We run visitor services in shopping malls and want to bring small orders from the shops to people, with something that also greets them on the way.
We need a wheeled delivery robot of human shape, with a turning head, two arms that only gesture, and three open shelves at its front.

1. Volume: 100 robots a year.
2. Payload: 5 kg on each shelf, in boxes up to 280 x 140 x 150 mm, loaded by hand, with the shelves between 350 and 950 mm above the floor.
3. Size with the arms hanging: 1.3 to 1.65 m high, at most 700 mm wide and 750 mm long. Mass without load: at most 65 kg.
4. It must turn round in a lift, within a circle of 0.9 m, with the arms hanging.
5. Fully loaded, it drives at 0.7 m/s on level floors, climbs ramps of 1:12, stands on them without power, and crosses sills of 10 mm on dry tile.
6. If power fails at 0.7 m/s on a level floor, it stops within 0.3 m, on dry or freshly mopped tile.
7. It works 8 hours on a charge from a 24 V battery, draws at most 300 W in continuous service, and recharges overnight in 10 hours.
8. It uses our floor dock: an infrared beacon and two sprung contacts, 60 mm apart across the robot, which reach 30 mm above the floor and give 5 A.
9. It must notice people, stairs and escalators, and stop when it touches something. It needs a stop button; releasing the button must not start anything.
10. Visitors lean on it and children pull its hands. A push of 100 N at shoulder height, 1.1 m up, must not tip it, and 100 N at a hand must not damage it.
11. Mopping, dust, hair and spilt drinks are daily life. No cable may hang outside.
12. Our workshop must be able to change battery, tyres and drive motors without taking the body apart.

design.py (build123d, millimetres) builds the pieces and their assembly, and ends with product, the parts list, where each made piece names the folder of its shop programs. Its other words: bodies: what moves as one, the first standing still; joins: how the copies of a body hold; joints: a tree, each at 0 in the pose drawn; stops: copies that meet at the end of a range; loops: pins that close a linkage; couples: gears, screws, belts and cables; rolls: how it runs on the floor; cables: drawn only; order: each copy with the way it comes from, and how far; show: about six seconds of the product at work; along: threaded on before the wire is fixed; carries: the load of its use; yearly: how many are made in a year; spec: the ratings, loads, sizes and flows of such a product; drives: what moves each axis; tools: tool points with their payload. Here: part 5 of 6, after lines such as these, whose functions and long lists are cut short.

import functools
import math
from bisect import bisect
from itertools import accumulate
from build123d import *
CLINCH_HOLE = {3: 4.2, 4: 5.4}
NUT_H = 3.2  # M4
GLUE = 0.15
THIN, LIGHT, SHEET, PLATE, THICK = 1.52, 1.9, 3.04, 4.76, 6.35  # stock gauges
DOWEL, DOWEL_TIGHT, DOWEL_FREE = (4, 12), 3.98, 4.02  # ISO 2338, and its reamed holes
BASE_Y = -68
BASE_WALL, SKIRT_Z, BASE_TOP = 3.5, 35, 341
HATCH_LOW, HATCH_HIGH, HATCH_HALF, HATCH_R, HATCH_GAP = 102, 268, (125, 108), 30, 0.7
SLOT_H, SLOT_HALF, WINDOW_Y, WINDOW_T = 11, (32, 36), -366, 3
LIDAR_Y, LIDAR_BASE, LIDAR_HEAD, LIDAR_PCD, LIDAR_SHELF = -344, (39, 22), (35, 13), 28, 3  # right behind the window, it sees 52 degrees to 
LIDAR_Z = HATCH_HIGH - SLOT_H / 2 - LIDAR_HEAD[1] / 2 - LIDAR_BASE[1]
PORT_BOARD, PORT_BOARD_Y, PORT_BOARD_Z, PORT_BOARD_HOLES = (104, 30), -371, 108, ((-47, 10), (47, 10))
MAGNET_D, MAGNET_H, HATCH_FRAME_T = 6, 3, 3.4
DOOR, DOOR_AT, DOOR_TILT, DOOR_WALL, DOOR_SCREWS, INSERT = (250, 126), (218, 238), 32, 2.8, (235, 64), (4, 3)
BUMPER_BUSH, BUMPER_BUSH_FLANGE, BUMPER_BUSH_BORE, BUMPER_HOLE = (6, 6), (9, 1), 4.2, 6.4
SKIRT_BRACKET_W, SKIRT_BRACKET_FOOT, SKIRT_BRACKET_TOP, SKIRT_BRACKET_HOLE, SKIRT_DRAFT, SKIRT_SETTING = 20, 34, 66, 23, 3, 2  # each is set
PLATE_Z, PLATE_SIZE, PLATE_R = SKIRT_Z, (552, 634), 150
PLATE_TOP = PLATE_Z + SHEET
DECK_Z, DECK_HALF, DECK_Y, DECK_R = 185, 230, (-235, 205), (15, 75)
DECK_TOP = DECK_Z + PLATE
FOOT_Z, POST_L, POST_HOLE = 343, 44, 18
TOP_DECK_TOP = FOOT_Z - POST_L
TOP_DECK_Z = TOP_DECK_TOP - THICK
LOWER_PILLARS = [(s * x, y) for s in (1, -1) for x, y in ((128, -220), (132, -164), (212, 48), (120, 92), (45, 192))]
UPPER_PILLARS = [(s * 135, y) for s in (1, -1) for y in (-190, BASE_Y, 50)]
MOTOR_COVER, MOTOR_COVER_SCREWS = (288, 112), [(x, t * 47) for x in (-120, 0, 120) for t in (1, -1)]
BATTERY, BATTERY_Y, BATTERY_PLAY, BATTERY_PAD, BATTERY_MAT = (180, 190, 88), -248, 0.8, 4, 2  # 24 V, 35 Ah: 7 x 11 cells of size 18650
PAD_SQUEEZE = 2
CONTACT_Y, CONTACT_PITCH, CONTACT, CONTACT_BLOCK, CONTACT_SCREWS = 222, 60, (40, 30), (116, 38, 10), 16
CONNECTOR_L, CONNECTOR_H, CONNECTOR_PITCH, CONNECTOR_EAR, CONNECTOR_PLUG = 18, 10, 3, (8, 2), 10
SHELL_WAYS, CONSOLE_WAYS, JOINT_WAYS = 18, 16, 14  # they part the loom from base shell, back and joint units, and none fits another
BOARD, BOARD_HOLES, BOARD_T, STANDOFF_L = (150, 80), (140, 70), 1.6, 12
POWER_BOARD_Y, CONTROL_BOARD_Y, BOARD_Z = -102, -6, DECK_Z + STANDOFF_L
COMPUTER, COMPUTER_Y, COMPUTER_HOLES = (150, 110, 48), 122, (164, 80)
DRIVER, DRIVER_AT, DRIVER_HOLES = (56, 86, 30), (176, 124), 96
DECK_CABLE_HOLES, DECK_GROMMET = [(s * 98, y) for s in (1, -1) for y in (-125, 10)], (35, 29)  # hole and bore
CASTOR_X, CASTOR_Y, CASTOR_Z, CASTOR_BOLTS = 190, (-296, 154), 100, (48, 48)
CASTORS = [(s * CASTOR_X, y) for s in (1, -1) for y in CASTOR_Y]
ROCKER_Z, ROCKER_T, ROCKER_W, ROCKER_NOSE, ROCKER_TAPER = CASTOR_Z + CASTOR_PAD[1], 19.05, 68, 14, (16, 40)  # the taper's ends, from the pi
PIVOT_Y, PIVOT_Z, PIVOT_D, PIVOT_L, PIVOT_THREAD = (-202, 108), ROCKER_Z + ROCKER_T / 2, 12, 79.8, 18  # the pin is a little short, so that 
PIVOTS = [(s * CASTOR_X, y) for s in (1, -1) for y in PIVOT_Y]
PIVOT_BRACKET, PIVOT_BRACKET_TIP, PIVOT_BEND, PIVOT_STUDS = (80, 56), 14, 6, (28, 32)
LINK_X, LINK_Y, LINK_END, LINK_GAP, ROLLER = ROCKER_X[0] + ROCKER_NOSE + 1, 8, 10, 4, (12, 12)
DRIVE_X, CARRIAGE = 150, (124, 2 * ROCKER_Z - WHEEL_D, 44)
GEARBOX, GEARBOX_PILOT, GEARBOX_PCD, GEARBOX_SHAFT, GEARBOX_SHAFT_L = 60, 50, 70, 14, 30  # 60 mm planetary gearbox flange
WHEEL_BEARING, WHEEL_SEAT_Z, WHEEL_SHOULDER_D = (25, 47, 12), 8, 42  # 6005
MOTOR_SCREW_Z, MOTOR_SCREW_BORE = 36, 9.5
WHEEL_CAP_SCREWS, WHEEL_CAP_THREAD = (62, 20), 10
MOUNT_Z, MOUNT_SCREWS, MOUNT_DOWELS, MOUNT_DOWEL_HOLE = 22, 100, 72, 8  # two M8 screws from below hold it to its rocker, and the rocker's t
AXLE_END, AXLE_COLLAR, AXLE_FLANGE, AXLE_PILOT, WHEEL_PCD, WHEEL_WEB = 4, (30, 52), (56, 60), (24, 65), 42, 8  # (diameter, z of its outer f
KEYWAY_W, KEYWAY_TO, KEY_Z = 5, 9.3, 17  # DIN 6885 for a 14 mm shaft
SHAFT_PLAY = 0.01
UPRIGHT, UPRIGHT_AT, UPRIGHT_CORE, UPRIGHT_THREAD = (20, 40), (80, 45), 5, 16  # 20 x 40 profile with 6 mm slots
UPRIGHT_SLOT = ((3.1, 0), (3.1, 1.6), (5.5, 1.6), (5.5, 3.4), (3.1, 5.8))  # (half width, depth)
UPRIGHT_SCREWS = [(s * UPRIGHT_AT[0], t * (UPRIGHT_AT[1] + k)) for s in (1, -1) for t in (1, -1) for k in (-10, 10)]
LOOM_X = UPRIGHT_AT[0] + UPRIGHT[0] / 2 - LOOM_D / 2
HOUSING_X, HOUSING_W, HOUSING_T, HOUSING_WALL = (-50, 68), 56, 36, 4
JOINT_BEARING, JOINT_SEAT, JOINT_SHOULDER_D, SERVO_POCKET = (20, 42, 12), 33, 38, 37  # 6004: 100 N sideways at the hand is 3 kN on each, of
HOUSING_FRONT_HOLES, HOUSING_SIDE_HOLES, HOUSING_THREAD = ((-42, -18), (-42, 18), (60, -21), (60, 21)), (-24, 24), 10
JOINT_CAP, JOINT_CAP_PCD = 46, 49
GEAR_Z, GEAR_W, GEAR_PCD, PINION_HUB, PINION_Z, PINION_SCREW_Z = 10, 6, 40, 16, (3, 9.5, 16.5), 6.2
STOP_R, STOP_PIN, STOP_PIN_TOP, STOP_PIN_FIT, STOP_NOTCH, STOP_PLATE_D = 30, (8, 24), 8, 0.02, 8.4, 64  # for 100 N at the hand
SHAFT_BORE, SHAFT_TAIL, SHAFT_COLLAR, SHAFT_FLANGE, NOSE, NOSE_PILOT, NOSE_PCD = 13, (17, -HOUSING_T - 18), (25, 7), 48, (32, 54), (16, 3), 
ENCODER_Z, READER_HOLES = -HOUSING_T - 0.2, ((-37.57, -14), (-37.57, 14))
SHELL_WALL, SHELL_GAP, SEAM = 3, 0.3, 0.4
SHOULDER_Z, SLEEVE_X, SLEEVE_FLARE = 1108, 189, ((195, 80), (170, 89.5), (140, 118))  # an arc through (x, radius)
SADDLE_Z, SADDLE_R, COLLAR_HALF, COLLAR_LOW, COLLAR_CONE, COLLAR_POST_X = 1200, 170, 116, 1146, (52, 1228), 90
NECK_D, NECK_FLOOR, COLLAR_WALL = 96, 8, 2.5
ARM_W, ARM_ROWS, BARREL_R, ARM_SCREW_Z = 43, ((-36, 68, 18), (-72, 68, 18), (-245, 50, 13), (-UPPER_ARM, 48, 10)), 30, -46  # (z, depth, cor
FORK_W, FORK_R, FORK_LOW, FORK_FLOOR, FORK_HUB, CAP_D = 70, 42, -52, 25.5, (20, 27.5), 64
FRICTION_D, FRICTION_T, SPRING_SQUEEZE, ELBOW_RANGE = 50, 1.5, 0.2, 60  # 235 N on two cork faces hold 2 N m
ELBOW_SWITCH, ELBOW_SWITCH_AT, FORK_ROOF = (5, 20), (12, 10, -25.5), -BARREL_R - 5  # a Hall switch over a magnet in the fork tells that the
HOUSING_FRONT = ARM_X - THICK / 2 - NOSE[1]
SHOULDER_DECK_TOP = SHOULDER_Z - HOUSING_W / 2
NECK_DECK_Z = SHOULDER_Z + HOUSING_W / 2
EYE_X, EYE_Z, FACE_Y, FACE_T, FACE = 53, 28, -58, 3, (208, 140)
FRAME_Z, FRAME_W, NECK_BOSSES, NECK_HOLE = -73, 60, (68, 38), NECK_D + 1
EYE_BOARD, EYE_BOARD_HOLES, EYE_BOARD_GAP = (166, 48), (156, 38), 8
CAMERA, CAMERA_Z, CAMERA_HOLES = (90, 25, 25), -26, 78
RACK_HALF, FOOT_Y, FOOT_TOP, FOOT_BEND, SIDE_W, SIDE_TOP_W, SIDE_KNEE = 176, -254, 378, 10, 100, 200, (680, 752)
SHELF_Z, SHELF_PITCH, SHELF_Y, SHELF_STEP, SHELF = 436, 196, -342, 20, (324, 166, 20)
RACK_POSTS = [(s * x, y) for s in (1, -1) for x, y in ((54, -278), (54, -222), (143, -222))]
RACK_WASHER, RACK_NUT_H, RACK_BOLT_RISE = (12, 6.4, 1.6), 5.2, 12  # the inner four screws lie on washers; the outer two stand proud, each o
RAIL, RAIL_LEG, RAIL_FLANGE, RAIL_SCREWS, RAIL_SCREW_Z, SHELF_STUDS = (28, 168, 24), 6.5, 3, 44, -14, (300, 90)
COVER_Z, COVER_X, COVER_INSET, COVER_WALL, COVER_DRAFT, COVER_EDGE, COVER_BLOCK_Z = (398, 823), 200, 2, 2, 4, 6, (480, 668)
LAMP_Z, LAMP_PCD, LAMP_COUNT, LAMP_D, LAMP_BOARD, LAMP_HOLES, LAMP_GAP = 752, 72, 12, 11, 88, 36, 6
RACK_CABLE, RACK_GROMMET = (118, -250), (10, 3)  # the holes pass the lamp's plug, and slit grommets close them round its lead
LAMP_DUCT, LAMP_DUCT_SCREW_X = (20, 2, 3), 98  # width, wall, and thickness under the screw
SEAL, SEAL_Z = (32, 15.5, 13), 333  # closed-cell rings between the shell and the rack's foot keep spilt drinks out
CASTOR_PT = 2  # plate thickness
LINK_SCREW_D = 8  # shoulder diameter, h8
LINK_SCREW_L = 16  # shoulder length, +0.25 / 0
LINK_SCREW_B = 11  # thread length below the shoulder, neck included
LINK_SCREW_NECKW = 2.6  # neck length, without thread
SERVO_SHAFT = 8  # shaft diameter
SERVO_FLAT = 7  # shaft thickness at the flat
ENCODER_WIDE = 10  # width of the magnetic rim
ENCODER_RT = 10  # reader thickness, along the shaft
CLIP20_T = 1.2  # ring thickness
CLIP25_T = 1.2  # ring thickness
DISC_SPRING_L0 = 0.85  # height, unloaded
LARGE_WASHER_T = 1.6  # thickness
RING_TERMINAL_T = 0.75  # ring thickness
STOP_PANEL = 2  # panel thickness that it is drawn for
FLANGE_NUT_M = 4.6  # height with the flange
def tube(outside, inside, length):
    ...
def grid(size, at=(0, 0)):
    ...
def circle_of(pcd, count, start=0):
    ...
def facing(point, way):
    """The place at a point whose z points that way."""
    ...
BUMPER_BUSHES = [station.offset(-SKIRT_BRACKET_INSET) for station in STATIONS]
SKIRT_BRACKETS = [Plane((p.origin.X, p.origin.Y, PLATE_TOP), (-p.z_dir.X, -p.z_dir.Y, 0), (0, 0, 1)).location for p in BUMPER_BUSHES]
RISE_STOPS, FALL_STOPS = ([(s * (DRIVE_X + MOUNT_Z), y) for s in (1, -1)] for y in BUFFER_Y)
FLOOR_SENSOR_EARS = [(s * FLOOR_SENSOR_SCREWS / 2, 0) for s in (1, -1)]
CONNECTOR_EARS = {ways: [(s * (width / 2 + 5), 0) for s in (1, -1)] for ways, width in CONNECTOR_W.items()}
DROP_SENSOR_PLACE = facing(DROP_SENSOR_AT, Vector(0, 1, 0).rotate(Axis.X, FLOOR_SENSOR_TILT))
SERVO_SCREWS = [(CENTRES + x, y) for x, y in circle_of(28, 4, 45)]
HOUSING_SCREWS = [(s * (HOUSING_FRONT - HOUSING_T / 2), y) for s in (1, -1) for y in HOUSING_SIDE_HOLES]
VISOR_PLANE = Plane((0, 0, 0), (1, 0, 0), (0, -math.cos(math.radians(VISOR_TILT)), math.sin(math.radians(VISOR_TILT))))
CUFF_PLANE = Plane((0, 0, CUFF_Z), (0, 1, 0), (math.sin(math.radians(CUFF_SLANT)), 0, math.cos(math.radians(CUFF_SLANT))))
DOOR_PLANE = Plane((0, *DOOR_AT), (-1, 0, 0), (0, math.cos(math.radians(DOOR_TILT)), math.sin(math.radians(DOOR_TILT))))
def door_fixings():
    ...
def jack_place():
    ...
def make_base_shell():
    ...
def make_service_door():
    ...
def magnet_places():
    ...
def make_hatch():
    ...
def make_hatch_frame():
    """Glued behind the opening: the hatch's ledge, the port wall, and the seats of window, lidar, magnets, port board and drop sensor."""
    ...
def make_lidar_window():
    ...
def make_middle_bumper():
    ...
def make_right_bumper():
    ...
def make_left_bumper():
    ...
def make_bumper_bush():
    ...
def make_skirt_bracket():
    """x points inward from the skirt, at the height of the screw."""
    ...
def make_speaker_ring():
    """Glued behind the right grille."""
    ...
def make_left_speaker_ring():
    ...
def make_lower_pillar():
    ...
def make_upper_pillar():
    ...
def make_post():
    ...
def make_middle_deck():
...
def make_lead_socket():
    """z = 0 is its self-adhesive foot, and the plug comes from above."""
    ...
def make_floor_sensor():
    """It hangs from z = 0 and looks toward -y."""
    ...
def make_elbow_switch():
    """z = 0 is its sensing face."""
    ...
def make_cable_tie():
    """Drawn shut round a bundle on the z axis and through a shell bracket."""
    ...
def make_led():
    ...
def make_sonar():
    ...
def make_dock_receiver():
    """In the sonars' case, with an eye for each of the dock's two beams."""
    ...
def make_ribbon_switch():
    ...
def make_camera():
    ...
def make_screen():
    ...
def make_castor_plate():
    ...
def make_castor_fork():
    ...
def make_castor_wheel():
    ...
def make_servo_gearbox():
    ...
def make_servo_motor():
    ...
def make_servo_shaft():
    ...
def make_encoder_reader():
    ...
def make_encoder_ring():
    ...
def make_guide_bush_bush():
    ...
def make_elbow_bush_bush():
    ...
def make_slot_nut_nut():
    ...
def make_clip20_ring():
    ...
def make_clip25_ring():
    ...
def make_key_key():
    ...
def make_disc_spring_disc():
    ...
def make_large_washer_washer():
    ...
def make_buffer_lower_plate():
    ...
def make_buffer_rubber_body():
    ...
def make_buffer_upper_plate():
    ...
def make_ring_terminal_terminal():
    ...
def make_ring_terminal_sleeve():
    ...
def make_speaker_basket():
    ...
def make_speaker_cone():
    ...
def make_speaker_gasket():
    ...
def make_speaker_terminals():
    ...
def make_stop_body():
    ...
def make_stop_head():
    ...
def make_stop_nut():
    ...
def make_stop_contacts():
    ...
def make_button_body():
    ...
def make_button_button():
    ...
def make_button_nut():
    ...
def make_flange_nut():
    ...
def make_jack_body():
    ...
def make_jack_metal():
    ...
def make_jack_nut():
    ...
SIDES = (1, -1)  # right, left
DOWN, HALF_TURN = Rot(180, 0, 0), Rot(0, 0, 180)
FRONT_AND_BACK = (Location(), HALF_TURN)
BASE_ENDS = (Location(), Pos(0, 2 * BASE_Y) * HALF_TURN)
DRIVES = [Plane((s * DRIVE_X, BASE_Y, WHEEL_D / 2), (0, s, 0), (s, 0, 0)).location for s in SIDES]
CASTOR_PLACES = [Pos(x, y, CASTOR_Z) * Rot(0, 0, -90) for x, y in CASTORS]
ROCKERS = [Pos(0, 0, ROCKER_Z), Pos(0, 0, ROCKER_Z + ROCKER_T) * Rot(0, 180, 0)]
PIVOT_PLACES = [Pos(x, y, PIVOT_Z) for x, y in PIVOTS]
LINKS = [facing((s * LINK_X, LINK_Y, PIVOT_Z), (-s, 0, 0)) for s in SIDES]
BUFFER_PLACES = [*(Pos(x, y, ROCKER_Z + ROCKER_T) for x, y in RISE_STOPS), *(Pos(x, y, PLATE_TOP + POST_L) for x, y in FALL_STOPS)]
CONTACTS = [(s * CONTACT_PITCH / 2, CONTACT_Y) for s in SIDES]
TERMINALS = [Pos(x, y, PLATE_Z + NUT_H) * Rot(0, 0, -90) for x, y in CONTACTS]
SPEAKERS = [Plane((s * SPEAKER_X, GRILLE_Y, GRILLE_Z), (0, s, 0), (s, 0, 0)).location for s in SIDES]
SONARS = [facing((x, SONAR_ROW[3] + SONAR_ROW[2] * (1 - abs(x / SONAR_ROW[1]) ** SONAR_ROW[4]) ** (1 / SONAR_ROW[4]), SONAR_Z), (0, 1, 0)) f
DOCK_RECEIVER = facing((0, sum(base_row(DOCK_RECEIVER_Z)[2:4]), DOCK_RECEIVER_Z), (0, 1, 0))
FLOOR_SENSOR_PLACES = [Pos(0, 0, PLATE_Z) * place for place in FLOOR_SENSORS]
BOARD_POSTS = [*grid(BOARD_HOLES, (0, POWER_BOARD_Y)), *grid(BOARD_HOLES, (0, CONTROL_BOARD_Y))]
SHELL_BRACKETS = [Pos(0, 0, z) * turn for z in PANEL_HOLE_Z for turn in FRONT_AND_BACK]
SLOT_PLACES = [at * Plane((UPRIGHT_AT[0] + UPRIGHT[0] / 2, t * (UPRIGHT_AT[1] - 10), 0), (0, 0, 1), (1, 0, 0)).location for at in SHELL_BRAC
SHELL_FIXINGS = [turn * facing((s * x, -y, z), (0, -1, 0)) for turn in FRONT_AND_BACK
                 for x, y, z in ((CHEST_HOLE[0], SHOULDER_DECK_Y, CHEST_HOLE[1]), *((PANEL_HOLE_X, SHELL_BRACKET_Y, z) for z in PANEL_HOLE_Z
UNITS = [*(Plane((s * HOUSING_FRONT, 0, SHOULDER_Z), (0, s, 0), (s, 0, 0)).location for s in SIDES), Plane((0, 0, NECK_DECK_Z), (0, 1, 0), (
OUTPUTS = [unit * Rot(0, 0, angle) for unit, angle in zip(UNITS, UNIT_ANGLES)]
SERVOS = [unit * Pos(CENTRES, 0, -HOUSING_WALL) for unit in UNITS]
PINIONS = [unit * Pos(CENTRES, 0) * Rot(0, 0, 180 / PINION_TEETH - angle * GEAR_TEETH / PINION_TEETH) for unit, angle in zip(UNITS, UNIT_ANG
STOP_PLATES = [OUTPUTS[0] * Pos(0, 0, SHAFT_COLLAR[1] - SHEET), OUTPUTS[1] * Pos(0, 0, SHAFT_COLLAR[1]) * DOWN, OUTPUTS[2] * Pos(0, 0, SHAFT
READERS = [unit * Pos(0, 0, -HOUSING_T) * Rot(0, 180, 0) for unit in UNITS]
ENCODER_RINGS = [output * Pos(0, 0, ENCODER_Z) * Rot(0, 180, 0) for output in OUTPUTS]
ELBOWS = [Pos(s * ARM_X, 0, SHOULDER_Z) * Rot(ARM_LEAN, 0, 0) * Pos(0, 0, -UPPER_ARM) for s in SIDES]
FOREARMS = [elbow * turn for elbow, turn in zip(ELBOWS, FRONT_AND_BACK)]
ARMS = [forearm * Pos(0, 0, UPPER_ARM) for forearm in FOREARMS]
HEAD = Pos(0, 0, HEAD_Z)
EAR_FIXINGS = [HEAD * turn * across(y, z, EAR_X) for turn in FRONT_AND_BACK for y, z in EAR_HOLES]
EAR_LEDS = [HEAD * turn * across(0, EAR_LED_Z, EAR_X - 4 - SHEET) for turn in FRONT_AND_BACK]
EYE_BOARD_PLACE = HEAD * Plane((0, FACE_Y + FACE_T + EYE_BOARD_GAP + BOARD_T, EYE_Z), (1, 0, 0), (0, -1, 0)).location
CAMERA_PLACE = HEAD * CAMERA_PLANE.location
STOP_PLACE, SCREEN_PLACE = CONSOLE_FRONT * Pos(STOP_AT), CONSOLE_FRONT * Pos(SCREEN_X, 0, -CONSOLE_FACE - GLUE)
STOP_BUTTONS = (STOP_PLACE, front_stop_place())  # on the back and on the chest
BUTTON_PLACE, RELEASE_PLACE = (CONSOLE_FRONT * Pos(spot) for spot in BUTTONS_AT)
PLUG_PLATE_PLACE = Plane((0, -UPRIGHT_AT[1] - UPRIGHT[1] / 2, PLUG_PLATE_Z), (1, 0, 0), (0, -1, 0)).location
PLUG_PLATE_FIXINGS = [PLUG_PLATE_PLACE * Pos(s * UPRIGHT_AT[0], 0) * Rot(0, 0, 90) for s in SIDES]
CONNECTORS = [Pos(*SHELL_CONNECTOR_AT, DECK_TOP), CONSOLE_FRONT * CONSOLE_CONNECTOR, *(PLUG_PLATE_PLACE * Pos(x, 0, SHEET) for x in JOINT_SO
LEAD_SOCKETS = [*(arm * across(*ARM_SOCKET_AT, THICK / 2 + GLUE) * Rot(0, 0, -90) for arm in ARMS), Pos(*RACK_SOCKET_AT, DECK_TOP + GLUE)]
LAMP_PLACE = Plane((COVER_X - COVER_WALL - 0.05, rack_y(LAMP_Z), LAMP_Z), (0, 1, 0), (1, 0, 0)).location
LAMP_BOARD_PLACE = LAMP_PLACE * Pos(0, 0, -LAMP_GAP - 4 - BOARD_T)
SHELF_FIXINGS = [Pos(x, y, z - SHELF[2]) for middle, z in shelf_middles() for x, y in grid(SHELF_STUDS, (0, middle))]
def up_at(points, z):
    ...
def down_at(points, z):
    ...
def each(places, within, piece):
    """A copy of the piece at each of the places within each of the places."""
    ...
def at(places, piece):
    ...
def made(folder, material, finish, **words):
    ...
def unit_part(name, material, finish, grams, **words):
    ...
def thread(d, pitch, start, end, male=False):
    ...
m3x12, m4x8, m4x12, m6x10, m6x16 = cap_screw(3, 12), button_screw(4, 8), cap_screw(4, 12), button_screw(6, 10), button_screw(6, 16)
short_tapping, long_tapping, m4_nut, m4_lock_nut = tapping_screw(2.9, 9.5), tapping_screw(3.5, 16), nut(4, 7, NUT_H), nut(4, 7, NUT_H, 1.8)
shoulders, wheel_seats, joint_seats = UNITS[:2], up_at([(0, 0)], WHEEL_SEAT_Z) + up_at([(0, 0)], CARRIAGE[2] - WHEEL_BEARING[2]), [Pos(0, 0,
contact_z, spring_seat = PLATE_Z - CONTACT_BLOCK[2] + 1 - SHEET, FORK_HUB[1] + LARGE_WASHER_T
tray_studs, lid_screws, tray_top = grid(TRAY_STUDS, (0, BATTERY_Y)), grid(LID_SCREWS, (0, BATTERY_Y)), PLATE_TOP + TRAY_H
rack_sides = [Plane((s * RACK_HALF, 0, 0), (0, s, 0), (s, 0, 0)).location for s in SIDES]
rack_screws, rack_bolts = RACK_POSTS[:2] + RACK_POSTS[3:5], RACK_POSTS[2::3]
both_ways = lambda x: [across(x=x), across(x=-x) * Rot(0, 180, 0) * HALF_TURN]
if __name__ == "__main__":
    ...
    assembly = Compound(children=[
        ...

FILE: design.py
        *each([Pos(0, BASE_Y)], down_at(MOTOR_COVER_SCREWS, PLATE_Z - LIGHT), m4x8),  # Motor cover screw
        *at(ROCKERS, make_front_rocker()),  # Front rocker
        *at(ROCKERS, make_rear_rocker()),  # Rear rocker
        *at(LINKS, make_link_screw_screw()),  # Link screw
        *each(LINKS, [Pos(0, 0, (LINK_SCREW_L - ROLLER[1]) / 2)], tube(ROLLER[0], LINK_SCREW_D + 0.03, ROLLER[1])),  # Link roller
        *each(PIVOT_PLACES, both_ways(ROCKER_W / 2), make_guide_bush_bush()),  # Guide bush
        *at(down_at(PIVOTS, DECK_Z), make_pivot_bracket()),  # Pivot bracket
        *each(up_at(PIVOTS, DECK_TOP), down_at(grid(PIVOT_STUDS), 0), stud(20, 6)),  # Pivot stud
        *each(up_at(PIVOTS, DECK_Z), down_at(grid(PIVOT_STUDS), -PLATE), nut(6, 10, 5.2, 1.8)),  # Pivot nut
        *each(PIVOT_PLACES, [across()], make_pivot_pin()),  # Pivot pin
        *each(PIVOT_PLACES, both_ways(PIVOT_BRACKET[0] / 2), make_large_washer_washer()),  # Pivot washer
        *each(PIVOT_PLACES, both_ways(PIVOT_BRACKET[0] / 2 + LARGE_WASHER_T), m6x16),  # Pivot screw
        *at(up_at(CASTORS, CASTOR_Z), make_castor_pad()),  # Castor pad
        *at(CASTOR_PLACES, make_castor_plate()),  # Castor plate
        *at(CASTOR_PLACES, make_castor_fork()),  # Castor fork
        *at(CASTOR_PLACES, make_castor_wheel()),  # Castor wheel
        *each(CASTOR_PLACES, down_at(grid(CASTOR_BOLTS), -CASTOR_PT), button_screw(6, 30)),  # Castor screw
        *at(SKIRT_BRACKETS, make_skirt_bracket()),  # Skirt bracket
        *each(SKIRT_BRACKETS, [Pos(SKIRT_BRACKET_HOLE, 0, -SHEET) * DOWN], m4x8),  # Skirt bracket screw
        *at(up_at(LOWER_PILLARS, PLATE_TOP), make_lower_pillar()),  # Lower pillar
        *at(down_at(LOWER_PILLARS + FALL_STOPS, PLATE_Z), m6x16),  # Floor screw
        *at(FLOOR_SENSOR_PLACES, make_floor_sensor()),  # Floor sensor
        *each(FLOOR_SENSOR_PLACES, down_at(FLOOR_SENSOR_EARS, -2), button_screw(3, 6)),  # Floor sensor screw
        Pos(0, BATTERY_Y, PLATE_TOP) * make_battery_tray(),  # Battery tray-1
        *at(down_at(tray_studs, PLATE_TOP + THIN), stud(10)),  # Tray stud
        *at(down_at(tray_studs, PLATE_Z), m4_lock_nut),  # Tray nut
        *at(down_at(lid_screws, tray_top - THIN), clinch_nut(4)),  # Tray clinch nut
        Pos(0, BATTERY_Y, PLATE_TOP + THIN) * make_battery_mat(),  # Battery mat-1
        Pos(0, BATTERY_Y, PLATE_TOP + THIN + BATTERY_MAT) * make_battery(),  # Battery-1
        Pos(0, BATTERY_Y, tray_top - BATTERY_PAD - PAD_SQUEEZE) * make_battery_pad(),  # Battery pad-1
        Pos(0, BATTERY_Y, tray_top) * make_battery_lid(),  # Battery lid-1
        *at(up_at(lid_screws, tray_top + THIN), m4x8),  # Lid screw
        Pos(0, CONTACT_Y, PLATE_Z) * make_contact_block(),  # Contact block-1
        *at(up_at(CONTACTS, contact_z), make_charging_contact()),  # Charging contact
        *at(up_at(CONTACTS, contact_z), stud(20)),  # Contact stud
        *at(up_at(CONTACTS, PLATE_Z) + up_at(CONTACTS, PLATE_Z + NUT_H + RING_TERMINAL_T), m4_nut),  # Contact nut
        *at(TERMINALS, make_ring_terminal_terminal()),  # Ring terminal
        *at(TERMINALS, make_ring_terminal_sleeve()),  # Terminal sleeve
        *at(down_at([(0, CONTACT_Y + t * CONTACT_SCREWS / 2) for t in SIDES], PLATE_Z - CONTACT_BLOCK[2]), button_screw(3, 16)),  # Contact block screw
        *at(DRIVES, make_carriage()),  # Carriage
        *each(DRIVES, [facing((t * MOUNT_DOWELS / 2, (CARRIAGE[1] - DOWEL[1]) / 2, MOUNT_Z), (0, 1, 0)) for t in SIDES], pin(*DOWEL)),  # Carriage dowel
        *each(DRIVES, [facing((t * MOUNT_SCREWS / 2, -CARRIAGE[1] / 2, MOUNT_Z), (0, -1, 0)) for t in SIDES], cap_screw(8, 80)),  # Carriage screw
        *each(DRIVES, wheel_seats, outer_ring(WHEEL_BEARING)),  # Wheel bearing outer ring
        *each(DRIVES, wheel_seats, inner_ring(WHEEL_BEARING)),  # Wheel bearing inner ring
        *each(DRIVES, [Pos(0, 0, WHEEL_SEAT_Z + WHEEL_BEARING[2])], make_wheel_spacer()),  # Wheel spacer
        *each(DRIVES, [Pos(0, 0, WHEEL_SEAT_Z + WHEEL_BEARING[2])], make_wheel_inner_spacer()),  # Wheel inner spacer
        *each(DRIVES, [Pos(0, 0, CARRIAGE[2])], make_wheel_cap()),  # Wheel cap
        *each(DRIVES, up_at(grid(WHEEL_CAP_SCREWS), CARRIAGE[2] + LIGHT), button_screw(4, 10)),  # Wheel cap screw
        *at(DRIVES, make_axle()),  # Axle
        *each(DRIVES, [Pos(0, 0, WHEEL_SEAT_Z - CLIP25_T)], make_clip25_ring()),  # Axle circlip
        *at(DRIVES, make_drive_motor()),  # Drive motor
        *at(DRIVES, make_drive_shaft()),  # Drive shaft
        *each(DRIVES, [across(x=GEARBOX_SHAFT / 2 - 3, z=KEY_Z)], make_key_key()),  # Drive key
        *each(DRIVES, up_at(circle_of(GEARBOX_PCD, 4, 45), MOTOR_SCREW_Z), cap_screw(5, 45)),  # Motor screw
        *at(DRIVES, make_wheel_hub()),  # Wheel hub
        *at(DRIVES, make_tyre()),  # Tyre
        *each(DRIVES, up_at(circle_of(WHEEL_PCD, 4, 45), AXLE_FLANGE[1] + WHEEL_WEB), cap_screw(5, 16)),  # Wheel screw
        Pos(0, 0, DECK_Z) * make_middle_deck(),  # Middle deck-1
        *at(up_at(DECK_CABLE_HOLES, DECK_Z), grommet(DECK_GROMMET, PLATE)),  # Deck grommet
        *at(up_at(FALL_STOPS, PLATE_TOP) + up_at(RACK_POSTS, TOP_DECK_TOP), make_post()),  # Post
        *at(down_at(RISE_STOPS, DECK_Z), make_stop_post()),  # Stop post
        *at(BUFFER_PLACES, make_buffer_lower_plate()),  # Buffer stud plate
        *at(BUFFER_PLACES, make_buffer_rubber_body()),  # Buffer rubber
        *at(BUFFER_PLACES, make_buffer_upper_plate()),  # Buffer face plate
        *at(up_at(RISE_STOPS + LOWER_PILLARS, DECK_TOP), m6x16),  # Deck screw
        *at(up_at(UPPER_PILLARS, DECK_TOP), make_upper_pillar()),  # Upper pillar
        *at(down_at(UPPER_PILLARS, DECK_Z) + up_at(UPPER_PILLARS, TOP_DECK_TOP), m6x16),  # Upper pillar screw
        *at(up_at(BOARD_POSTS, DECK_Z), tube(CLINCH_HOLE[3], 3, STANDOFF_L)),  # Standoff
        Pos(0, POWER_BOARD_Y, BOARD_Z) * make_power_board(),  # Power board-1
        Pos(0, CONTROL_BOARD_Y, BOARD_Z) * make_control_board(),  # Control board-1
        *at(up_at(BOARD_POSTS, BOARD_Z + BOARD_T), button_screw(3, 6)),  # Board screw
        Pos(0, COMPUTER_Y, DECK_TOP) * make_computer(),  # Computer-1
        *at(up_at([(s * DRIVER_AT[0], DRIVER_AT[1]) for s in SIDES], DECK_TOP), make_motor_driver()),  # Motor driver
        *at(up_at(grid(COMPUTER_HOLES, (0, COMPUTER_Y)) + grid((2 * DRIVER_AT[0], DRIVER_HOLES), (0, DRIVER_AT[1])), DECK_TOP + 2), m4x8),  # Case screw
        CONNECTORS[0] * connector_socket(SHELL_WAYS),  # Shell socket-1
        CONNECTORS[0] * connector_plug(SHELL_WAYS),  # Shell plug-1
        CONNECTORS[1] * connector_socket(CONSOLE_WAYS),  # Loom socket-1
        CONNECTORS[1] * connector_plug(CONSOLE_WAYS),  # Loom plug-1
        *at(CONNECTORS[2:], connector_socket(JOINT_WAYS)),  # Joint socket
        *at(CONNECTORS[2:], connector_plug(JOINT_WAYS)),  # Joint plug
        *at(LEAD_SOCKETS, make_lead_socket()),  # Lead socket
        *at(LEAD_SOCKETS, lead_plug()),  # Lead plug
        *each(CONNECTORS[:1], up_at(CONNECTOR_EARS[SHELL_WAYS], CONNECTOR_EAR[1]), button_screw(3, 8)),  # Deck socket screw
        *each(CONNECTORS[1:2], up_at(CONNECTOR_EARS[CONSOLE_WAYS], CONNECTOR_EAR[1]), short_tapping),  # Console socket screw
        *each(CONNECTORS[2:], up_at(CONNECTOR_EARS[JOINT_WAYS], CONNECTOR_EAR[1]), button_screw(3, 6)),  # Joint socket screw
        Pos(0, 0, TOP_DECK_Z) * make_top_deck(),  # Top deck-1
        *at([Pos(*RACK_CABLE, z) for z in (TOP_DECK_Z, FOOT_Z)], make_cable_grommet()),  # Cable grommet
        Pos(0, LIDAR_Y, LIDAR_Z) * make_lidar(),  # Lidar-1
        *each([Pos(0, LIDAR_Y)], down_at(circle_of(LIDAR_PCD, 3, -90), LIDAR_Z - LIDAR_SHELF), button_screw(3, 8)),  # Lidar screw
        DROP_SENSOR_PLACE * make_drop_sensor(),  # Drop sensor-1
        *at(up_at(grid([2 * v for v in UPRIGHT_AT]), TOP_DECK_TOP), make_upright()),  # Upright
        *at(down_at(UPRIGHT_SCREWS, TOP_DECK_Z), button_screw(6, 20)),  # Upright screw
        *at(down_at(RACK_POSTS, TOP_DECK_Z), m6x16),  # Post screw
        Pos(0, 0, 0) * make_base_shell(),  # Base shell-1
        *each(door_fixings(), [Pos(0, 0, -0.2)], insert()),  # Door insert
        DOOR_PLANE.location * make_service_door(),  # Service door-1
        *each(door_fixings(), [Pos(0, 0, GLUE + DOOR_WALL)], button_screw(3, 8)),  # Door screw
        Pos(0, 0, 0) * make_hatch_frame(),  # Hatch frame-1
        Pos(0, 0, 0) * make_hatch(),  # Hatch-1
        *each(magnet_places(), [Pos(0, 0, -MAGNET_H)], make_magnet()),  # Frame magnet
        *at(magnet_places(), make_magnet()),  # Hatch magnet
        Plane((0, WINDOW_Y + WINDOW_T, HATCH_HIGH), (1, 0, 0), (0, -1, 0)).location * make_lidar_window(),  # Lidar window-1
        Pos(0, PORT_BOARD_Y, PORT_BOARD_Z) * make_port_board(),  # Port board-1
        *each([Pos(0, PORT_BOARD_Y)], up_at(PORT_BOARD_HOLES, PORT_BOARD_Z + BOARD_T), short_tapping),  # Port board screw
        *at(SONARS, make_sonar()),  # Sonar
        DOCK_RECEIVER * make_dock_receiver(),  # Dock receiver-1
        jack_place() * make_jack_body(),  # Charging socket-1
        jack_place() * make_jack_metal(),  # Charging socket contacts-1
        jack_place() * make_jack_nut(),  # Charging socket nut-1
        *at(up_at([*RACK_POSTS, RACK_CABLE], SEAL_Z), make_seal_ring()),  # Seal ring
        Pos(0, 0, 0) * make_speaker_ring(),  # Right speaker ring-1
        Pos(0, 0, 0) * make_left_speaker_ring(),  # Left speaker ring-1
        *at(SPEAKERS, make_speaker_basket()),  # Speaker basket
        *at(SPEAKERS, make_speaker_cone()),  # Speaker cone
        *at(SPEAKERS, make_speaker_gasket()),  # Speaker gasket
        *at(SPEAKERS, make_speaker_terminals()),  # Speaker terminals
        *at(BASE_ENDS, make_ribbon_switch()),  # Ribbon switch
        *at(BASE_ENDS, make_middle_bumper()),  # Middle bumper
        *at(BASE_ENDS, make_right_bumper()),  # Right bumper
        *at(BASE_ENDS, make_left_bumper()),  # Left bumper
        *at([seat.location for seat in BUMPER_BUSHES], make_bumper_bush()),  # Bumper bush
        *at([seat.offset(BUMPER_BUSH[1] + BUMPER_BUSH_FLANGE[1]).location for seat in BUMPER_BUSHES], button_screw(4, 12)),  # Bumper screw
        Pos(0, 0, BASE_TOP + 0.12) * make_column_trim(),  # Column trim-1
        *at(FRONT_AND_BACK, make_column()),  # Column
        *each(SLOT_PLACES + PLUG_PLATE_FIXINGS, [Pos(0, 0, -UPRIGHT_SLOT[1][1])], make_slot_nut_nut()),  # Hammer nut
        *at(SHELL_BRACKETS, make_shell_bracket()),  # Shell bracket
        *each(SHELL_BRACKETS, [Pos(LOOM_X, 0)], make_cable_tie()),  # Cable tie
        *each(SLOT_PLACES, [Pos(0, 0, SHEET)], button_screw(5, 8)),  # Shell bracket screw
        PLUG_PLATE_PLACE * make_plug_plate(),  # Plug plate-1
        *each(PLUG_PLATE_FIXINGS, [Pos(0, 0, SHEET)], button_screw(5, 8)),  # Plug plate screw
        *each(SHELL_FIXINGS, [Pos(0, 0, -SHEET) * DOWN], clinch_nut(4)),  # Shell clinch nut
        Pos(0, 0, SHOULDER_DECK_TOP - SHEET) * make_shoulder_deck(),  # Shoulder deck-1
        *at(up_at(UPRIGHT_SCREWS, SHOULDER_DECK_TOP), m6x16),  # Shoulder deck screw
        *at(UNITS, make_joint_housing()),  # Joint housing
        *each(UNITS, joint_seats, outer_ring(JOINT_BEARING)),  # Joint bearing outer ring
        *each(UNITS, joint_seats, inner_ring(JOINT_BEARING)),  # Joint bearing inner ring
        *each(UNITS, [Pos(0, 0, JOINT_BEARING[2] - JOINT_SEAT)], make_joint_spacer()),  # Joint spacer
        *each(UNITS, [Pos(0, 0, JOINT_BEARING[2] - JOINT_SEAT)], make_joint_inner_spacer()),  # Joint inner spacer
        *at(UNITS, make_joint_cap()),  # Joint cap
        *each(UNITS, up_at(circle_of(JOINT_CAP_PCD, 4, 45), THIN), button_screw(3, 6)),  # Joint cap screw
        *at(OUTPUTS, make_joint_shaft()),  # Joint shaft
        *each(OUTPUTS, [Pos(0, 0, -JOINT_SEAT - CLIP20_T)], make_clip20_ring()),  # Joint circlip
        *each(OUTPUTS, [Pos(0, 0, GEAR_Z)], make_joint_gear()),  # Joint gear
        *each(OUTPUTS, up_at(circle_of(GEAR_PCD, 4, 45), GEAR_Z + GEAR_W), m3x12),  # Gear screw
        *each(OUTPUTS, up_at(circle_of(GEAR_PCD, 2), GEAR_Z + GEAR_W - DOWEL[1]), pin(*DOWEL)),  # Gear dowel
        *each(OUTPUTS, up_at(circle_of(NOSE_PCD, 2), NOSE[1] - DOWEL[1] / 2), pin(*DOWEL)),  # Nose dowel
        *at(STOP_PLATES[:2], make_shoulder_stop_plate()),  # Shoulder stop plate
        STOP_PLATES[2] * make_neck_stop_plate(),  # Neck stop plate-1
        *each(UNITS, [Pos(-STOP_R, 0, STOP_PIN_TOP - STOP_PIN[1])], pin(*STOP_PIN)),  # Stop pin
        *at(SERVOS, make_servo_gearbox()),  # Servo gearbox
        *at(SERVOS, make_servo_motor()),  # Servo motor
        *each(PINIONS, [Pos(0, 0, -HOUSING_WALL)], make_servo_shaft()),  # Servo shaft
        *each(UNITS, up_at(SERVO_SCREWS, 0), cap_screw(3, 10)),  # Servo screw
        *at(PINIONS, make_pinion()),  # Pinion
        *each(PINIONS, [across(z=PINION_SCREW_Z, x=SERVO_FLAT - SERVO_SHAFT / 2 + 4)], set_screw(3, 4)),  # Pinion set screw
        *at(READERS, make_encoder_reader()),  # Encoder reader
        *each(UNITS, down_at(READER_HOLES, 3.2 - HOUSING_T - ENCODER_RT), m3x12),  # Reader screw
        *at(ENCODER_RINGS, make_encoder_ring()),  # Encoder ring
        *each(ENCODER_RINGS, [Rot(0, 0, a) * across(z=ENCODER_WIDE + 4, x=SHAFT_TAIL[0] / 2 - SHAFT_PLAY + 6) for a in (0, 90)], set_screw(4, 6)),  # Encoder set screw
        Pos(0, 0, NECK_DECK_Z) * make_neck_deck(),  # Neck deck-1
        *at(down_at(HOUSING_SCREWS, SHOULDER_DECK_TOP - SHEET), cap_screw(4, 10)),  # Lower housing screw
        *at(up_at(HOUSING_SCREWS + [(-y, x) for x, y in HOUSING_FRONT_HOLES], NECK_DECK_Z + PLATE), m4x12),  # Upper housing screw
        Pos(0, 0, 0) * make_collar(),  # Collar-1
        *at(FRONT_AND_BACK, make_collar_post()),  # Collar post
        *at(down_at([(s * COLLAR_POST_X, 0) for s in SIDES], NECK_DECK_Z), long_tapping),  # Collar screw
        *at(FRONT_AND_BACK, make_belly()),  # Belly
        *at(FRONT_AND_BACK, make_belly_panel()),  # Belly panel
        *at(FRONT_AND_BACK, make_upper_panel_mount()),  # Upper panel mount
        *at(FRONT_AND_BACK, make_lower_panel_mount()),  # Lower panel mount
        Pos(0, 0, 0) * make_chest(),  # Chest-1
        HALF_TURN * make_back(),  # Back-1
        *at(FRONT_AND_BACK, make_chest_mount()),  # Chest mount
        *each(SHELL_FIXINGS, [Pos(0, 0, 4)], m4x12),  # Shell screw
        HALF_TURN * make_console(),  # Console-1
        SCREEN_PLACE * make_screen(),  # Touch screen-1
        *at(STOP_BUTTONS, make_stop_body()),  # Stop button body
        *at(STOP_BUTTONS, make_stop_head()),  # Stop button head

        *at([STOP_PLACE, STOP_BUTTONS[1] * Pos(0, 0, STOP_PANEL - SHELL_WALL - GLUE)], make_stop_nut()),  # Stop button nut
        *at(STOP_BUTTONS, make_stop_contacts()),  # Stop button contacts
        BUTTON_PLACE * make_button_body(),  # Power button body-1
        BUTTON_PLACE * make_button_button(),  # Power button-1
        BUTTON_PLACE * make_button_nut(),  # Power button nut-1
        RELEASE_PLACE * make_button_body(),  # Release button body-1
        RELEASE_PLACE * make_button_button(),  # Release button-1
        RELEASE_PLACE * make_button_nut(),  # Release button nut-1
        *at(shoulders, make_shoulder_cover()),  # Shoulder cover
        *each(shoulders, up_at(HOUSING_FRONT_HOLES, 4), m4x12),  # Shoulder cover screw
        *each(shoulders, [Pos(0, 0, SLEEVE_X - HOUSING_FRONT + 0.15)], make_shoulder_ring()),  # Shoulder ring
        *each(ARMS, [Plane((-THICK / 2, 0, 0), (0, 1, 0), (1, 0, 0)).location], make_arm_bar()),  # Arm bar
        *each(OUTPUTS[:2], up_at(circle_of(NOSE_PCD, 4, 45), NOSE[1] + THICK), cap_screw(4, 16)),  # Arm screw
        *each(OUTPUTS[:2], [Pos(0, 0, NOSE[1] + NOSE_PILOT[1])], make_shaft_grommet()),  # Shaft grommet
        *at(ARMS, make_upper_arm()),  # Upper arm
        *at(ARMS, make_knuckle()),  # Knuckle
        *each(ARMS, [across(z=ARM_SCREW_Z, x=THICK / 2 + 4)], cap_screw(4, 10)),  # Upper arm screw
        *at(ARMS, make_shoulder_dome()),  # Shoulder dome
        *each(ELBOWS, both_ways(ARM_W / 2), make_elbow_bush_bush()),  # Elbow bush
        *each(ELBOWS, both_ways(ARM_W / 2), make_friction_washer()),  # Friction washer
        *each(FOREARMS, [Pos(ELBOW_SWITCH_AT)], make_elbow_switch()),  # Elbow switch
        *at(ELBOWS, make_elbow_fork()),  # Elbow fork
        *each(FOREARMS, [Pos(*ELBOW_SWITCH_AT[:2], FORK_ROOF)], make_magnet()),  # Elbow magnet
        *each(FOREARMS, [across(x=FORK_HUB[1])], make_large_washer_washer()),  # Elbow washer
        *each(FOREARMS, [across(x=spring_seat)], make_disc_spring_disc()),  # Disc spring
        *each(FOREARMS, [across(x=spring_seat + DISC_SPRING_L0 - SPRING_SQUEEZE)], cap_screw(6, 65)),  # Elbow bolt
        *each(FOREARMS, both_ways(FORK_HUB[1])[1:], nut(6, 10, 5.2, 1.8)),  # Elbow nut
        *each(ELBOWS, both_ways(0), make_elbow_cap()),  # Elbow cap
        *at(FOREARMS, make_forearm()),  # Forearm
        *each(FOREARMS, [CUFF_PLANE.location], make_cuff()),  # Cuff
        *at(FOREARMS, make_hand()),  # Hand
        Pos(0, 0, NECK_DECK_Z + NOSE[1]) * make_neck(),  # Neck-1
        *each(OUTPUTS[2:], up_at(circle_of(NOSE_PCD, 4, 45), NOSE[1] + NECK_FLOOR), cap_screw(4, 16)),  # Neck screw
        HEAD * make_head_frame(),  # Head frame-1
        *each(EAR_FIXINGS, [Pos(0, 0, -3 - SHEET) * DOWN], clinch_nut(3)),  # Head clinch nut
        *at(EAR_LEDS, make_led()),  # Ear lamp
        HEAD * make_face_plate(),  # Face plate-1
        *each([HEAD], up_at(grid(NECK_BOSSES), FRAME_Z + SHEET + 3), long_tapping),  # Head screw
        *each([HEAD], [Plane((s * EYE_X, FACE_Y + FACE_T, EYE_Z), (1, 0, 0), (0, -1, 0)).location for s in SIDES], make_eye_lens()),  # Eye lens
        EYE_BOARD_PLACE * make_eye_board(),  # Eye board-1
        *each([EYE_BOARD_PLACE], down_at(grid(EYE_BOARD_HOLES), 0), short_tapping),  # Eye board screw
        CAMERA_PLACE * make_camera(),  # Depth camera-1
        *each([CAMERA_PLACE], up_at([(s * CAMERA_HOLES / 2, 0) for s in SIDES], FACE_T), button_screw(3, 8)),  # Camera screw
        HEAD * make_head_front(),  # Head front-1
        HEAD * HALF_TURN * make_head_rear(),  # Head rear-1
        *each([HEAD * turn for turn in FRONT_AND_BACK], [Location(), Rot(0, 180, 0)], make_head_flange()),  # Head flange
        HEAD * VISOR_PLANE.location * make_visor(),  # Visor-1
        *each([HEAD], FRONT_AND_BACK, make_ear_cap()),  # Ear cap
        *each([HEAD], FRONT_AND_BACK, make_ear_lens()),  # Ear lens
        *each(EAR_FIXINGS, [Pos(0, 0, 3)], m3x12),  # Ear screw
        Pos(0, FOOT_Y, FOOT_Z) * make_rack_foot(),  # Rack foot-1
        *at([Plane((x, 0, 0), (0, 1, 0), (1, 0, 0)).location for x in (RACK_HALF - THICK, -RACK_HALF)], make_rack_side()),  # Rack side
        *at([Plane((0, FOOT_Y + SIDE_W / 2 + (s - 1) * THICK / 2, FOOT_Z + THICK), (s, 0, 0), (0, -s, 0)).location for s in SIDES], make_rack_gusset()),  # Rack gusset
        *at(up_at(rack_screws, FOOT_Z + THICK), tube(*RACK_WASHER)),  # Rack washer
        *at(up_at(rack_screws, FOOT_Z + THICK + RACK_WASHER[2]), cap_screw(6, 20)),  # Rack screw
        *at(up_at(rack_bolts, FOOT_Z + THICK), nut(6, 10, RACK_NUT_H)),  # Rack nut
        *at(up_at(rack_bolts, FOOT_Z + THICK + RACK_BOLT_RISE), cap_screw(6, 30)),  # Rack bolt
        *at([Pos(s * (RACK_HALF - THICK), y, z) * turn for s, turn in zip(SIDES, FRONT_AND_BACK[::-1]) for y, z in shelf_middles()], make_shelf_rail()),  # Shelf rail
        *at([facing((s * RACK_HALF, y, z), (s, 0, 0)) for s in SIDES for y, z in rail_screws()], button_screw(4, 12)),  # Rail screw
        *at([Pos(0, y, z - SHELF[2]) for y, z in shelf_middles()], make_shelf()),  # Shelf
        *each(SHELF_FIXINGS, [Pos(0, 0, LIGHT) * DOWN], stud(10)),  # Shelf stud
        *each(SHELF_FIXINGS, [Pos(0, 0, -RAIL_FLANGE) * DOWN], make_flange_nut()),  # Shelf nut
        rack_sides[0] * Pos(0, 0, 0.2) * make_lamp_cover(),  # Lamp cover-1
        rack_sides[1] * Pos(0, 0, 0.2) * make_plain_cover(),  # Plain cover-1
        *at([facing((s * RACK_HALF, rack_y(z), z), (s, 0, 0)) for s in SIDES for z in COVER_BLOCK_Z], make_cover_block()),  # Cover block
        *at([facing((s * (RACK_HALF - THICK), rack_y(z), z), (-s, 0, 0)) for s in SIDES for z in COVER_BLOCK_Z], long_tapping),  # Cover screw
        LAMP_PLACE * make_lamp_lens(),  # Lamp lens-1
        LAMP_BOARD_PLACE * make_lamp_board(),  # Lamp board-1
        *each([LAMP_BOARD_PLACE], down_at(circle_of(LAMP_HOLES, 2), 0), short_tapping),  # Lamp board screw
        Pos(0, RACK_CABLE[1], FOOT_Z + THICK) * make_lamp_duct(),  # Lamp duct-1
        Pos(LAMP_DUCT_SCREW_X, RACK_CABLE[1], FOOT_Z + THICK + LAMP_DUCT[2]) * m4x8,  # Duct screw-1
    ])

ALU, STRONG_ALU, SHEET_ALU, STEEL, SHAFT_STEEL = "aluminium 6061-T6", "aluminium 7075-T6", "aluminium 5052-H32", "mild steel S235", "steel C45"
WHITE, GREY, DARK, BLUE, BLACK = "#f4f4f6", "#5d6167", "#33373c", "#2f6fd6", "#101012"
SERVO_NAME, ENCODER_NAME = "planetary gear motor 36 mm, 24 V, 60 rpm, 3 N m, encoder", "magnetic encoder ring and reader 41, bore 17, absolute 18 bit"
DRIVE_NAME, WHEEL_NAME = "brushless gear motor 24 V 100 W with Hall sensors, encoder, spring-applied brake 0.25 N m and 20:1 planetary gearbox", "drive wheel 160 x 40, polyurethane on an aluminium hub"
CASTOR_NAME, BUFFER_NAME = "swivel castor, top plate 60 x 60, 75 x 25 polyurethane, 60 kg", "rubber buffer mount 20 x 20 M6, stud 18 mm and tapped hole"
SPEAKER_NAME, STOP_NAME, BUTTON_NAME = "small loudspeaker 57 x 17, 4 ohm, 1 W", "emergency stop button 22 mm, 40 mm head, twist release, 2 NC", "panel push button 16 mm, latching, flush, 3 A, lit 24 V"
TERMINAL_NAME, RELEASE_NAME = "crimp ring terminal M4, red, 0.5-1.5 mm2", "panel push button 16 mm, momentary, flush, 3 A"
JACK_NAME, LEAD_NAME = "high-current DC barrel socket, panel 5.5 x 2.5, M12, 30 V 10 A", "keyed connector pair, 3 ways at 2 mm pitch, 2 A, with a self-adhesive foot"
STANDARD = {
    "ISO7380 M3x6": ["Board screw", "Joint cap screw", "Floor sensor screw", "Joint socket screw"], "ISO7380 M3x8": ["Camera screw", "Door screw", "Deck socket screw", "Lidar screw"],
    "ISO7380 M4x8": ["Lid screw", "Case screw", "Skirt bracket screw", "Motor cover screw", "Duct screw"], "ISO7380 M4x10": ["Wheel cap screw"],
    "ISO7380 M3x16": ["Contact block screw"], "ISO7380 M4x12": ["Rail screw", "Bumper screw"], "ISO7380 M5x8": ["Shell bracket screw", "Plug plate screw"], "ISO7380 M6x30": ["Castor screw"],
    "ISO7380 M6x16": ["Floor screw", "Pivot screw", "Deck screw", "Upper pillar screw", "Post screw", "Shoulder deck screw"], "ISO7380 M6x20": ["Upright screw"],
    "ISO4762 M3x10": ["Servo screw"], "ISO4762 M3x12": ["Gear screw", "Reader screw", "Ear screw"], "ISO4762 M4x10": ["Lower housing screw", "Upper arm screw"],
    "ISO4762 M4x12": ["Upper housing screw", "Shell screw", "Shoulder cover screw"], "ISO4762 M4x16": ["Arm screw", "Neck screw"], "ISO4762 M5x16": ["Wheel screw"], "ISO4762 M5x45": ["Motor screw"],
    "ISO4762 M6x20": ["Rack screw"], "ISO4762 M6x30": ["Rack bolt"], "ISO4762 M8x80": ["Carriage screw"], "ISO7089 M6": ["Rack washer"], "ISO4032 M6": ["Rack nut"], "STUD M6x20": ["Pivot stud"],
    "ISO4762 M6x65": ["Elbow bolt"], "ISO4026 M3x4": ["Pinion set screw"], "ISO4026 M4x6": ["Encoder set screw"],
    "TAPPING 2.9x9.5": ["Port board screw", "Eye board screw", "Lamp board screw", "Console socket screw"], "TAPPING 3.5x16": ["Collar screw", "Head screw", "Cover screw"], "ISO2338 4x12": ["Gear dowel", "Nose dowel", "Carriage dowel"],
    "ISO4032 M4": ["Contact nut"], "ISO10511 M4": ["Tray nut"], "ISO7040 M6": ["Elbow nut", "Pivot nut"], "CLINCH M3": ["Head clinch nut"], "CLINCH M4": ["Tray clinch nut", "Shell clinch nut"],
    "STUD M4x10": ["Tray stud", "Shelf stud"], "STUD M4x20": ["Contact stud"], "STANDOFF M3x12": ["Standoff"], "INSERT M3x3": ["Door insert"], "LED 5": ["Ear lamp"], "MAGNET 6x3": ["Frame magnet", "Hatch magnet", "Elbow magnet"],
    "BEARING 6005": ["Wheel bearing outer ring", "Wheel bearing inner ring"], "BEARING 6004": ["Joint bearing outer ring", "Joint bearing inner ring"]}
BRIGHT_SCREWS = ("Bumper screw", "Rack screw", "Rack bolt")
PIECES = {
    "Bottom plate": made("bottom_plate", STEEL, "black paint"), "Motor cover": made("motor_cover", STEEL, "zinc steel"), "Skirt bracket": made("skirt_bracket", STEEL, "zinc steel"),
    "Lower pillar": made("lower_pillar", ALU, "aluminium"), "Upper pillar": made("upper_pillar", ALU, "aluminium"), "Post": made("post", ALU, "aluminium"),
    "Middle deck": made("middle_deck", SHEET_ALU, "aluminium"), "Top deck": made("top_deck", SHEET_ALU, "aluminium"),
    "Battery tray": made("battery_tray", "steel DC01", "zinc steel"), "Battery lid": made("battery_lid", "steel DC01", "zinc steel"), "Battery pad": made("battery_pad", "foam", "black foam"),
    "Battery mat": made("battery_mat", "rubber", "black rubber"), "Contact block": made("contact_block", "PA12", "black plastic"), "Charging contact": made("charging_contact", "copper", "nickel"),
    "Carriage": made("carriage", ALU, "aluminium"), "Wheel cap": made("wheel_cap", STEEL, "zinc steel"), "Wheel spacer": made("wheel_spacer", ALU, "aluminium"), "Axle": made("axle", SHAFT_STEEL, "blackened steel"),
    "Wheel inner spacer": made("wheel_inner_spacer", ALU, "aluminium"), "Joint inner spacer": made("joint_inner_spacer", ALU, "aluminium"), "Seal ring": made("seal_ring", "foam", "white foam"),
    "Front rocker": made("front_rocker", ALU, "aluminium"), "Rear rocker": made("rear_rocker", ALU, "aluminium"), "Castor pad": made("castor_pad", ALU, "aluminium"),
    "Pivot bracket": made("pivot_bracket", SHEET_ALU, "aluminium"), "Stop post": made("stop_post", ALU, "aluminium"), "Plug plate": made("plug_plate", SHEET_ALU, "aluminium"),
    "Base shell": made("base_shell", "ABS", f"{WHITE} plastic"), "Service door": made("service_door", "ABS", f"{WHITE} plastic"), "Hatch": made("hatch", "PA12", f"{WHITE} paint"), "Hatch frame": made("hatch_frame", "PA12", "#d9dadd paint"),
    "Lidar window": made("lidar_window", "acrylic", f"{DARK} plastic"), "Right speaker ring": made("right_speaker_ring", "PA12", "black plastic"), "Left speaker ring": made("left_speaker_ring", "PA12", "black plastic"),
    "Middle bumper": made("middle_bumper", "rubber", f"{DARK} rubber"), "Right bumper": made("right_bumper", "rubber", f"{DARK} rubber"), "Left bumper": made("left_bumper", "rubber", f"{DARK} rubber"),
    "Bumper bush": made("bumper_bush", ALU, "aluminium"), "Shoulder stop plate": made("shoulder_stop_plate", STEEL, "zinc steel"), "Neck stop plate": made("neck_stop_plate", STEEL, "zinc steel"),
    "Upright": made("upright", "aluminium 6063-T6", "aluminium"), "Shell bracket": made("shell_bracket", SHEET_ALU, "aluminium"), "Shoulder deck": made("shoulder_deck", SHEET_ALU, "aluminium"), "Neck deck": made("neck_deck", SHEET_ALU, "aluminium"),
    "Joint housing": made("joint_housing", ALU, "aluminium"), "Joint cap": made("joint_cap", "steel DC01", "zinc steel"), "Joint spacer": made("joint_spacer", ALU, "aluminium"),
    "Joint shaft": made("joint_shaft", STRONG_ALU, "aluminium"), "Joint gear": made("joint_gear", "brass C360", "brass"), "Pinion": made("pinion", SHAFT_STEEL, "blackened steel"),
    "Column trim": made("column_trim", "acrylic", f"{BLUE} plastic"), "Column": made("column", "ABS", f"{GREY} plastic"),
    "Belly": made("belly", "ABS", f"{GREY} plastic"), "Belly panel": made("belly_panel", "ABS", f"{GREY} plastic"), "Chest": made("chest", "ABS", f"{WHITE} plastic"), "Back": made("back", "ABS", f"{WHITE} plastic"),
    "Chest mount": made("chest_mount", "PA12", "black plastic"), "Upper panel mount": made("upper_panel_mount", "PA12", "black plastic"), "Lower panel mount": made("lower_panel_mount", "PA12", "black plastic"),
    "Console": made("console", "PA12", f"{GREY} paint"), "Collar": made("collar", "ABS", f"{GREY} plastic"), "Collar post": made("collar_post", "PA12", "black plastic"), "Neck": made("neck", "ASA", f"{GREY} paint"),
    "Shoulder cover": made("shoulder_cover", "ASA", f"{GREY} paint"), "Shoulder ring": made("shoulder_ring", "PA12", f"{BLUE} paint"), "Shoulder dome": made("shoulder_dome", "ASA", f"{GREY} paint"),
    "Arm bar": made("arm_bar", STRONG_ALU, "aluminium"), "Upper arm": made("upper_arm", "ASA", f"{GREY} paint"), "Knuckle": made("knuckle", "ASA", f"{GREY} paint"), "Friction washer": made("friction_washer", "cork", "cork"),
    "Elbow fork": made("elbow_fork", "ASA", f"{WHITE} paint"), "Elbow cap": made("elbow_cap", "PA12", f"{WHITE} paint"), "Forearm": made("forearm", "ASA", f"{WHITE} paint"),
    "Cuff": made("cuff", "PA12", f"{BLUE} paint"), "Hand": made("hand", "ASA", f"{WHITE} paint"),
    "Head frame": made("head_frame", SHEET_ALU, "black aluminium"), "Face plate": made("face_plate", "ASA", f"{BLACK} paint"), "Eye lens": made("eye_lens", "acrylic", "#9a3cff plastic"),
    "Head front": made("head_front", "ABS", f"{WHITE} plastic", inside=f"{BLACK} paint"), "Head rear": made("head_rear", "ABS", f"{WHITE} plastic", inside=f"{BLACK} paint"), "Visor": made("visor", "acrylic", f"{BLACK} clear"),
    "Head flange": made("head_flange", "PA12", "black plastic"), "Ear cap": made("ear_cap", "ASA", f"{GREY} paint"), "Ear lens": made("ear_lens", "PA12", "#2f8cff plastic"),
    "Rack foot": made("rack_foot", SHEET_ALU, f"{DARK} paint"), "Rack side": made("rack_side", SHEET_ALU, f"{DARK} paint"), "Rack gusset": made("rack_gusset", SHEET_ALU, f"{DARK} paint"),
    "Shelf rail": made("shelf_rail", "aluminium 6063-T6", f"{DARK} paint"), "Shelf": made("shelf", SHEET_ALU, f"{WHITE} paint"),
    "Lamp cover": made("lamp_cover", "ABS", f"{WHITE} plastic"), "Plain cover": made("plain_cover", "ABS", f"{WHITE} plastic"), "Cover block": made("cover_block", "PA12", "white plastic"), "Lamp lens": made("lamp_lens", "PA12", "#ffb38a plastic"),
    "Lamp duct": made("lamp_duct", "PA12", "black plastic"),
    "Power board": made("power_board", "FR4", "green"), "Control board": made("control_board", "FR4", "green"), "Port board": made("port_board", "FR4", "green"),
    "Eye board": made("eye_board", "FR4", "black"), "Lamp board": made("lamp_board", "FR4", "white"),
    **{name: {"bought": size, **({"finish": "zinc steel"} if name in BRIGHT_SCREWS else {})} for size, names in STANDARD.items() for name in names},
    "Castor plate": unit_part(CASTOR_NAME, "zinc steel", "zinc steel", 86), "Castor fork": unit_part(CASTOR_NAME, "zinc steel", "zinc steel", 120), "Castor wheel": unit_part(CASTOR_NAME, "rubber", "grey", 87),
    "Pivot pin": unit_part("hardened and ground shaft 12 h9, both ends tapped M6", "hardened shaft steel", "steel", 64, threads=[thread(6, 1, (0, 0, s * PIVOT_L / 2), (0, 0, s * (PIVOT_L / 2 - PIVOT_THREAD))) for s in SIDES]),
    "Link screw": unit_part("shoulder screw 8 x 16, M6, ISO 7379, 12.9", "alloy steel 12.9", "blackened steel", 13.5,
                            threads=[thread(6, 1, (0, 0, -LINK_SCREW_NECKW), (0, 0, -LINK_SCREW_B), True)]),
    "Link roller": unit_part("sintered bronze bush 8 x 12 x 12", "sintered bronze SINT-A50, oil-soaked", "bronze", 4.98),
    "Guide bush": unit_part("flanged plain bush 12 x 14 x 15, flange 20, plastic", "filled pa6 with solid lubricant", "dark grey plastic", 1.12),
    "Elbow bush": unit_part("flanged plain bush 6 x 8 x 10, flange 12, plastic", "filled pa6 with solid lubricant", "dark grey plastic", 0.41),
    "Axle circlip": unit_part("shaft circlip DIN 471 25 x 1.2, groove 23.9 x 1.3", "spring steel", "blackened spring steel", 1.84, flexible=True),
    "Joint circlip": unit_part("shaft circlip DIN 471 20 x 1.2, groove 19 x 1.3", "spring steel", "blackened spring steel", 1.31, flexible=True),
    "Drive motor": unit_part(DRIVE_NAME, "steel and aluminium", "black paint", 2050, threads=[thread(5, 0.8, (x, y, 0), (x, y, -12)) for x, y in circle_of(GEARBOX_PCD, 4, 45)]), "Drive shaft": unit_part(DRIVE_NAME, SHAFT_STEEL, "steel", 48),
    "Drive key": unit_part("parallel key DIN6885 A 5 x 5 x 20, steel C45", SHAFT_STEEL, "bright steel", 3.71),
    "Wheel hub": unit_part(WHEEL_NAME, "aluminium", "aluminium", 400), "Tyre": unit_part(WHEEL_NAME, "polyurethane rubber", "grey rubber", 260),
    "Buffer stud plate": unit_part(BUFFER_NAME, "zinc steel", "zinc steel", 8.6, threads=[thread(6, 1, (0, 0, 0), (0, 0, -18), True)]), "Buffer rubber": unit_part(BUFFER_NAME, "rubber, 55 shore a", "black", 5.6, flexible=True),
    "Buffer face plate": unit_part(BUFFER_NAME, "zinc steel", "zinc steel", 5.8, threads=[thread(6, 1, (0, 0, 20), (0, 0, 14))]),
    "Battery": unit_part("lithium-ion battery pack 24 V 35 Ah with protection board, thermistor and lifting straps", "lithium cells in PVC", "blue plastic", 4600),
    "Computer": unit_part("fanless computer 12 V 25 W with Wi-Fi", "aluminium", "black aluminium", 850), "Motor driver": unit_part("brushless motor driver 24 V 15 A, CAN, with safe torque off and a limit input for each direction", "aluminium", "black aluminium", 190),
    "Lidar": unit_part("time-of-flight lidar scanner, 25 m, 5 V 2 W, USB", "PC", "black plastic", 50, threads=[thread(3, 0.5, (x, y, 0), (x, y, 8)) for x, y in circle_of(LIDAR_PCD, 3, -90)]),
    "Drop sensor": unit_part("time-of-flight sensor, one zone, 1.2 m, 5 V 0.2 W, CAN, 7 x 16", "ABS", "black plastic", 2),
    "Cable grommet": unit_part("slit rubber grommet 3 x 10 x 6.4", "rubber", "black rubber", 1), "Deck grommet": unit_part("rubber grommet 29 x 35 x 4.8", "rubber", "black rubber", 3.2),
    "Cable tie": unit_part("cable tie 3.6 x 140, nylon, 180 N", "pa66", "black plastic", 0.5, flexible=True),
    "Ring terminal": unit_part(TERMINAL_NAME, "copper, tinned", "tin", 0.56), "Terminal sleeve": unit_part(TERMINAL_NAME, "pvc", "red plastic", 0.08),
    "Stop pin": unit_part("hardened dowel pin 8 m6 x 24, steel, ISO 8734", "hardened steel, 60 HRC", "ground steel", 9.47),
    **dict.fromkeys(("Elbow washer", "Pivot washer"), unit_part("large or penny washer ISO7093 M6, 18 x 1.6, zinc steel", "mild steel", "zinc steel", 2.79)),
    "Shelf nut": unit_part("hex flange nut M4, flange 10, zinc steel", "mild steel", "zinc steel", 1.46, threads=[thread(4, 0.7, (0, 0, 0), (0, 0, FLANGE_NUT_M))]),
    "Floor sensor": unit_part("time-of-flight sensor, 8 x 8 zones over 60 degrees, 5 V 0.5 W, CAN", "ABS", "black plastic", 8), "Dock receiver": unit_part("infrared dock receiver 5 V, two eyes, 20 mm", "ABS", f"{DARK} plastic", 10),
    "Shaft grommet": unit_part("slit push-in rubber grommet for a 13 mm hole, bore 3", "rubber", "black rubber", 2),
    "Elbow switch": unit_part("Hall switch 5 V, open collector, 5 x 20", "pa6", "black plastic", 1),
    **{f"{name} {half}": unit_part(f"keyed and latched connector pair, {ways} ways at 3 mm pitch, 5 A a way", "pa66", "black plastic", grams)
       for name, ways in (("Shell", SHELL_WAYS), ("Loom", CONSOLE_WAYS), ("Joint", JOINT_WAYS)) for half, grams in (("socket", 6), ("plug", 5))},
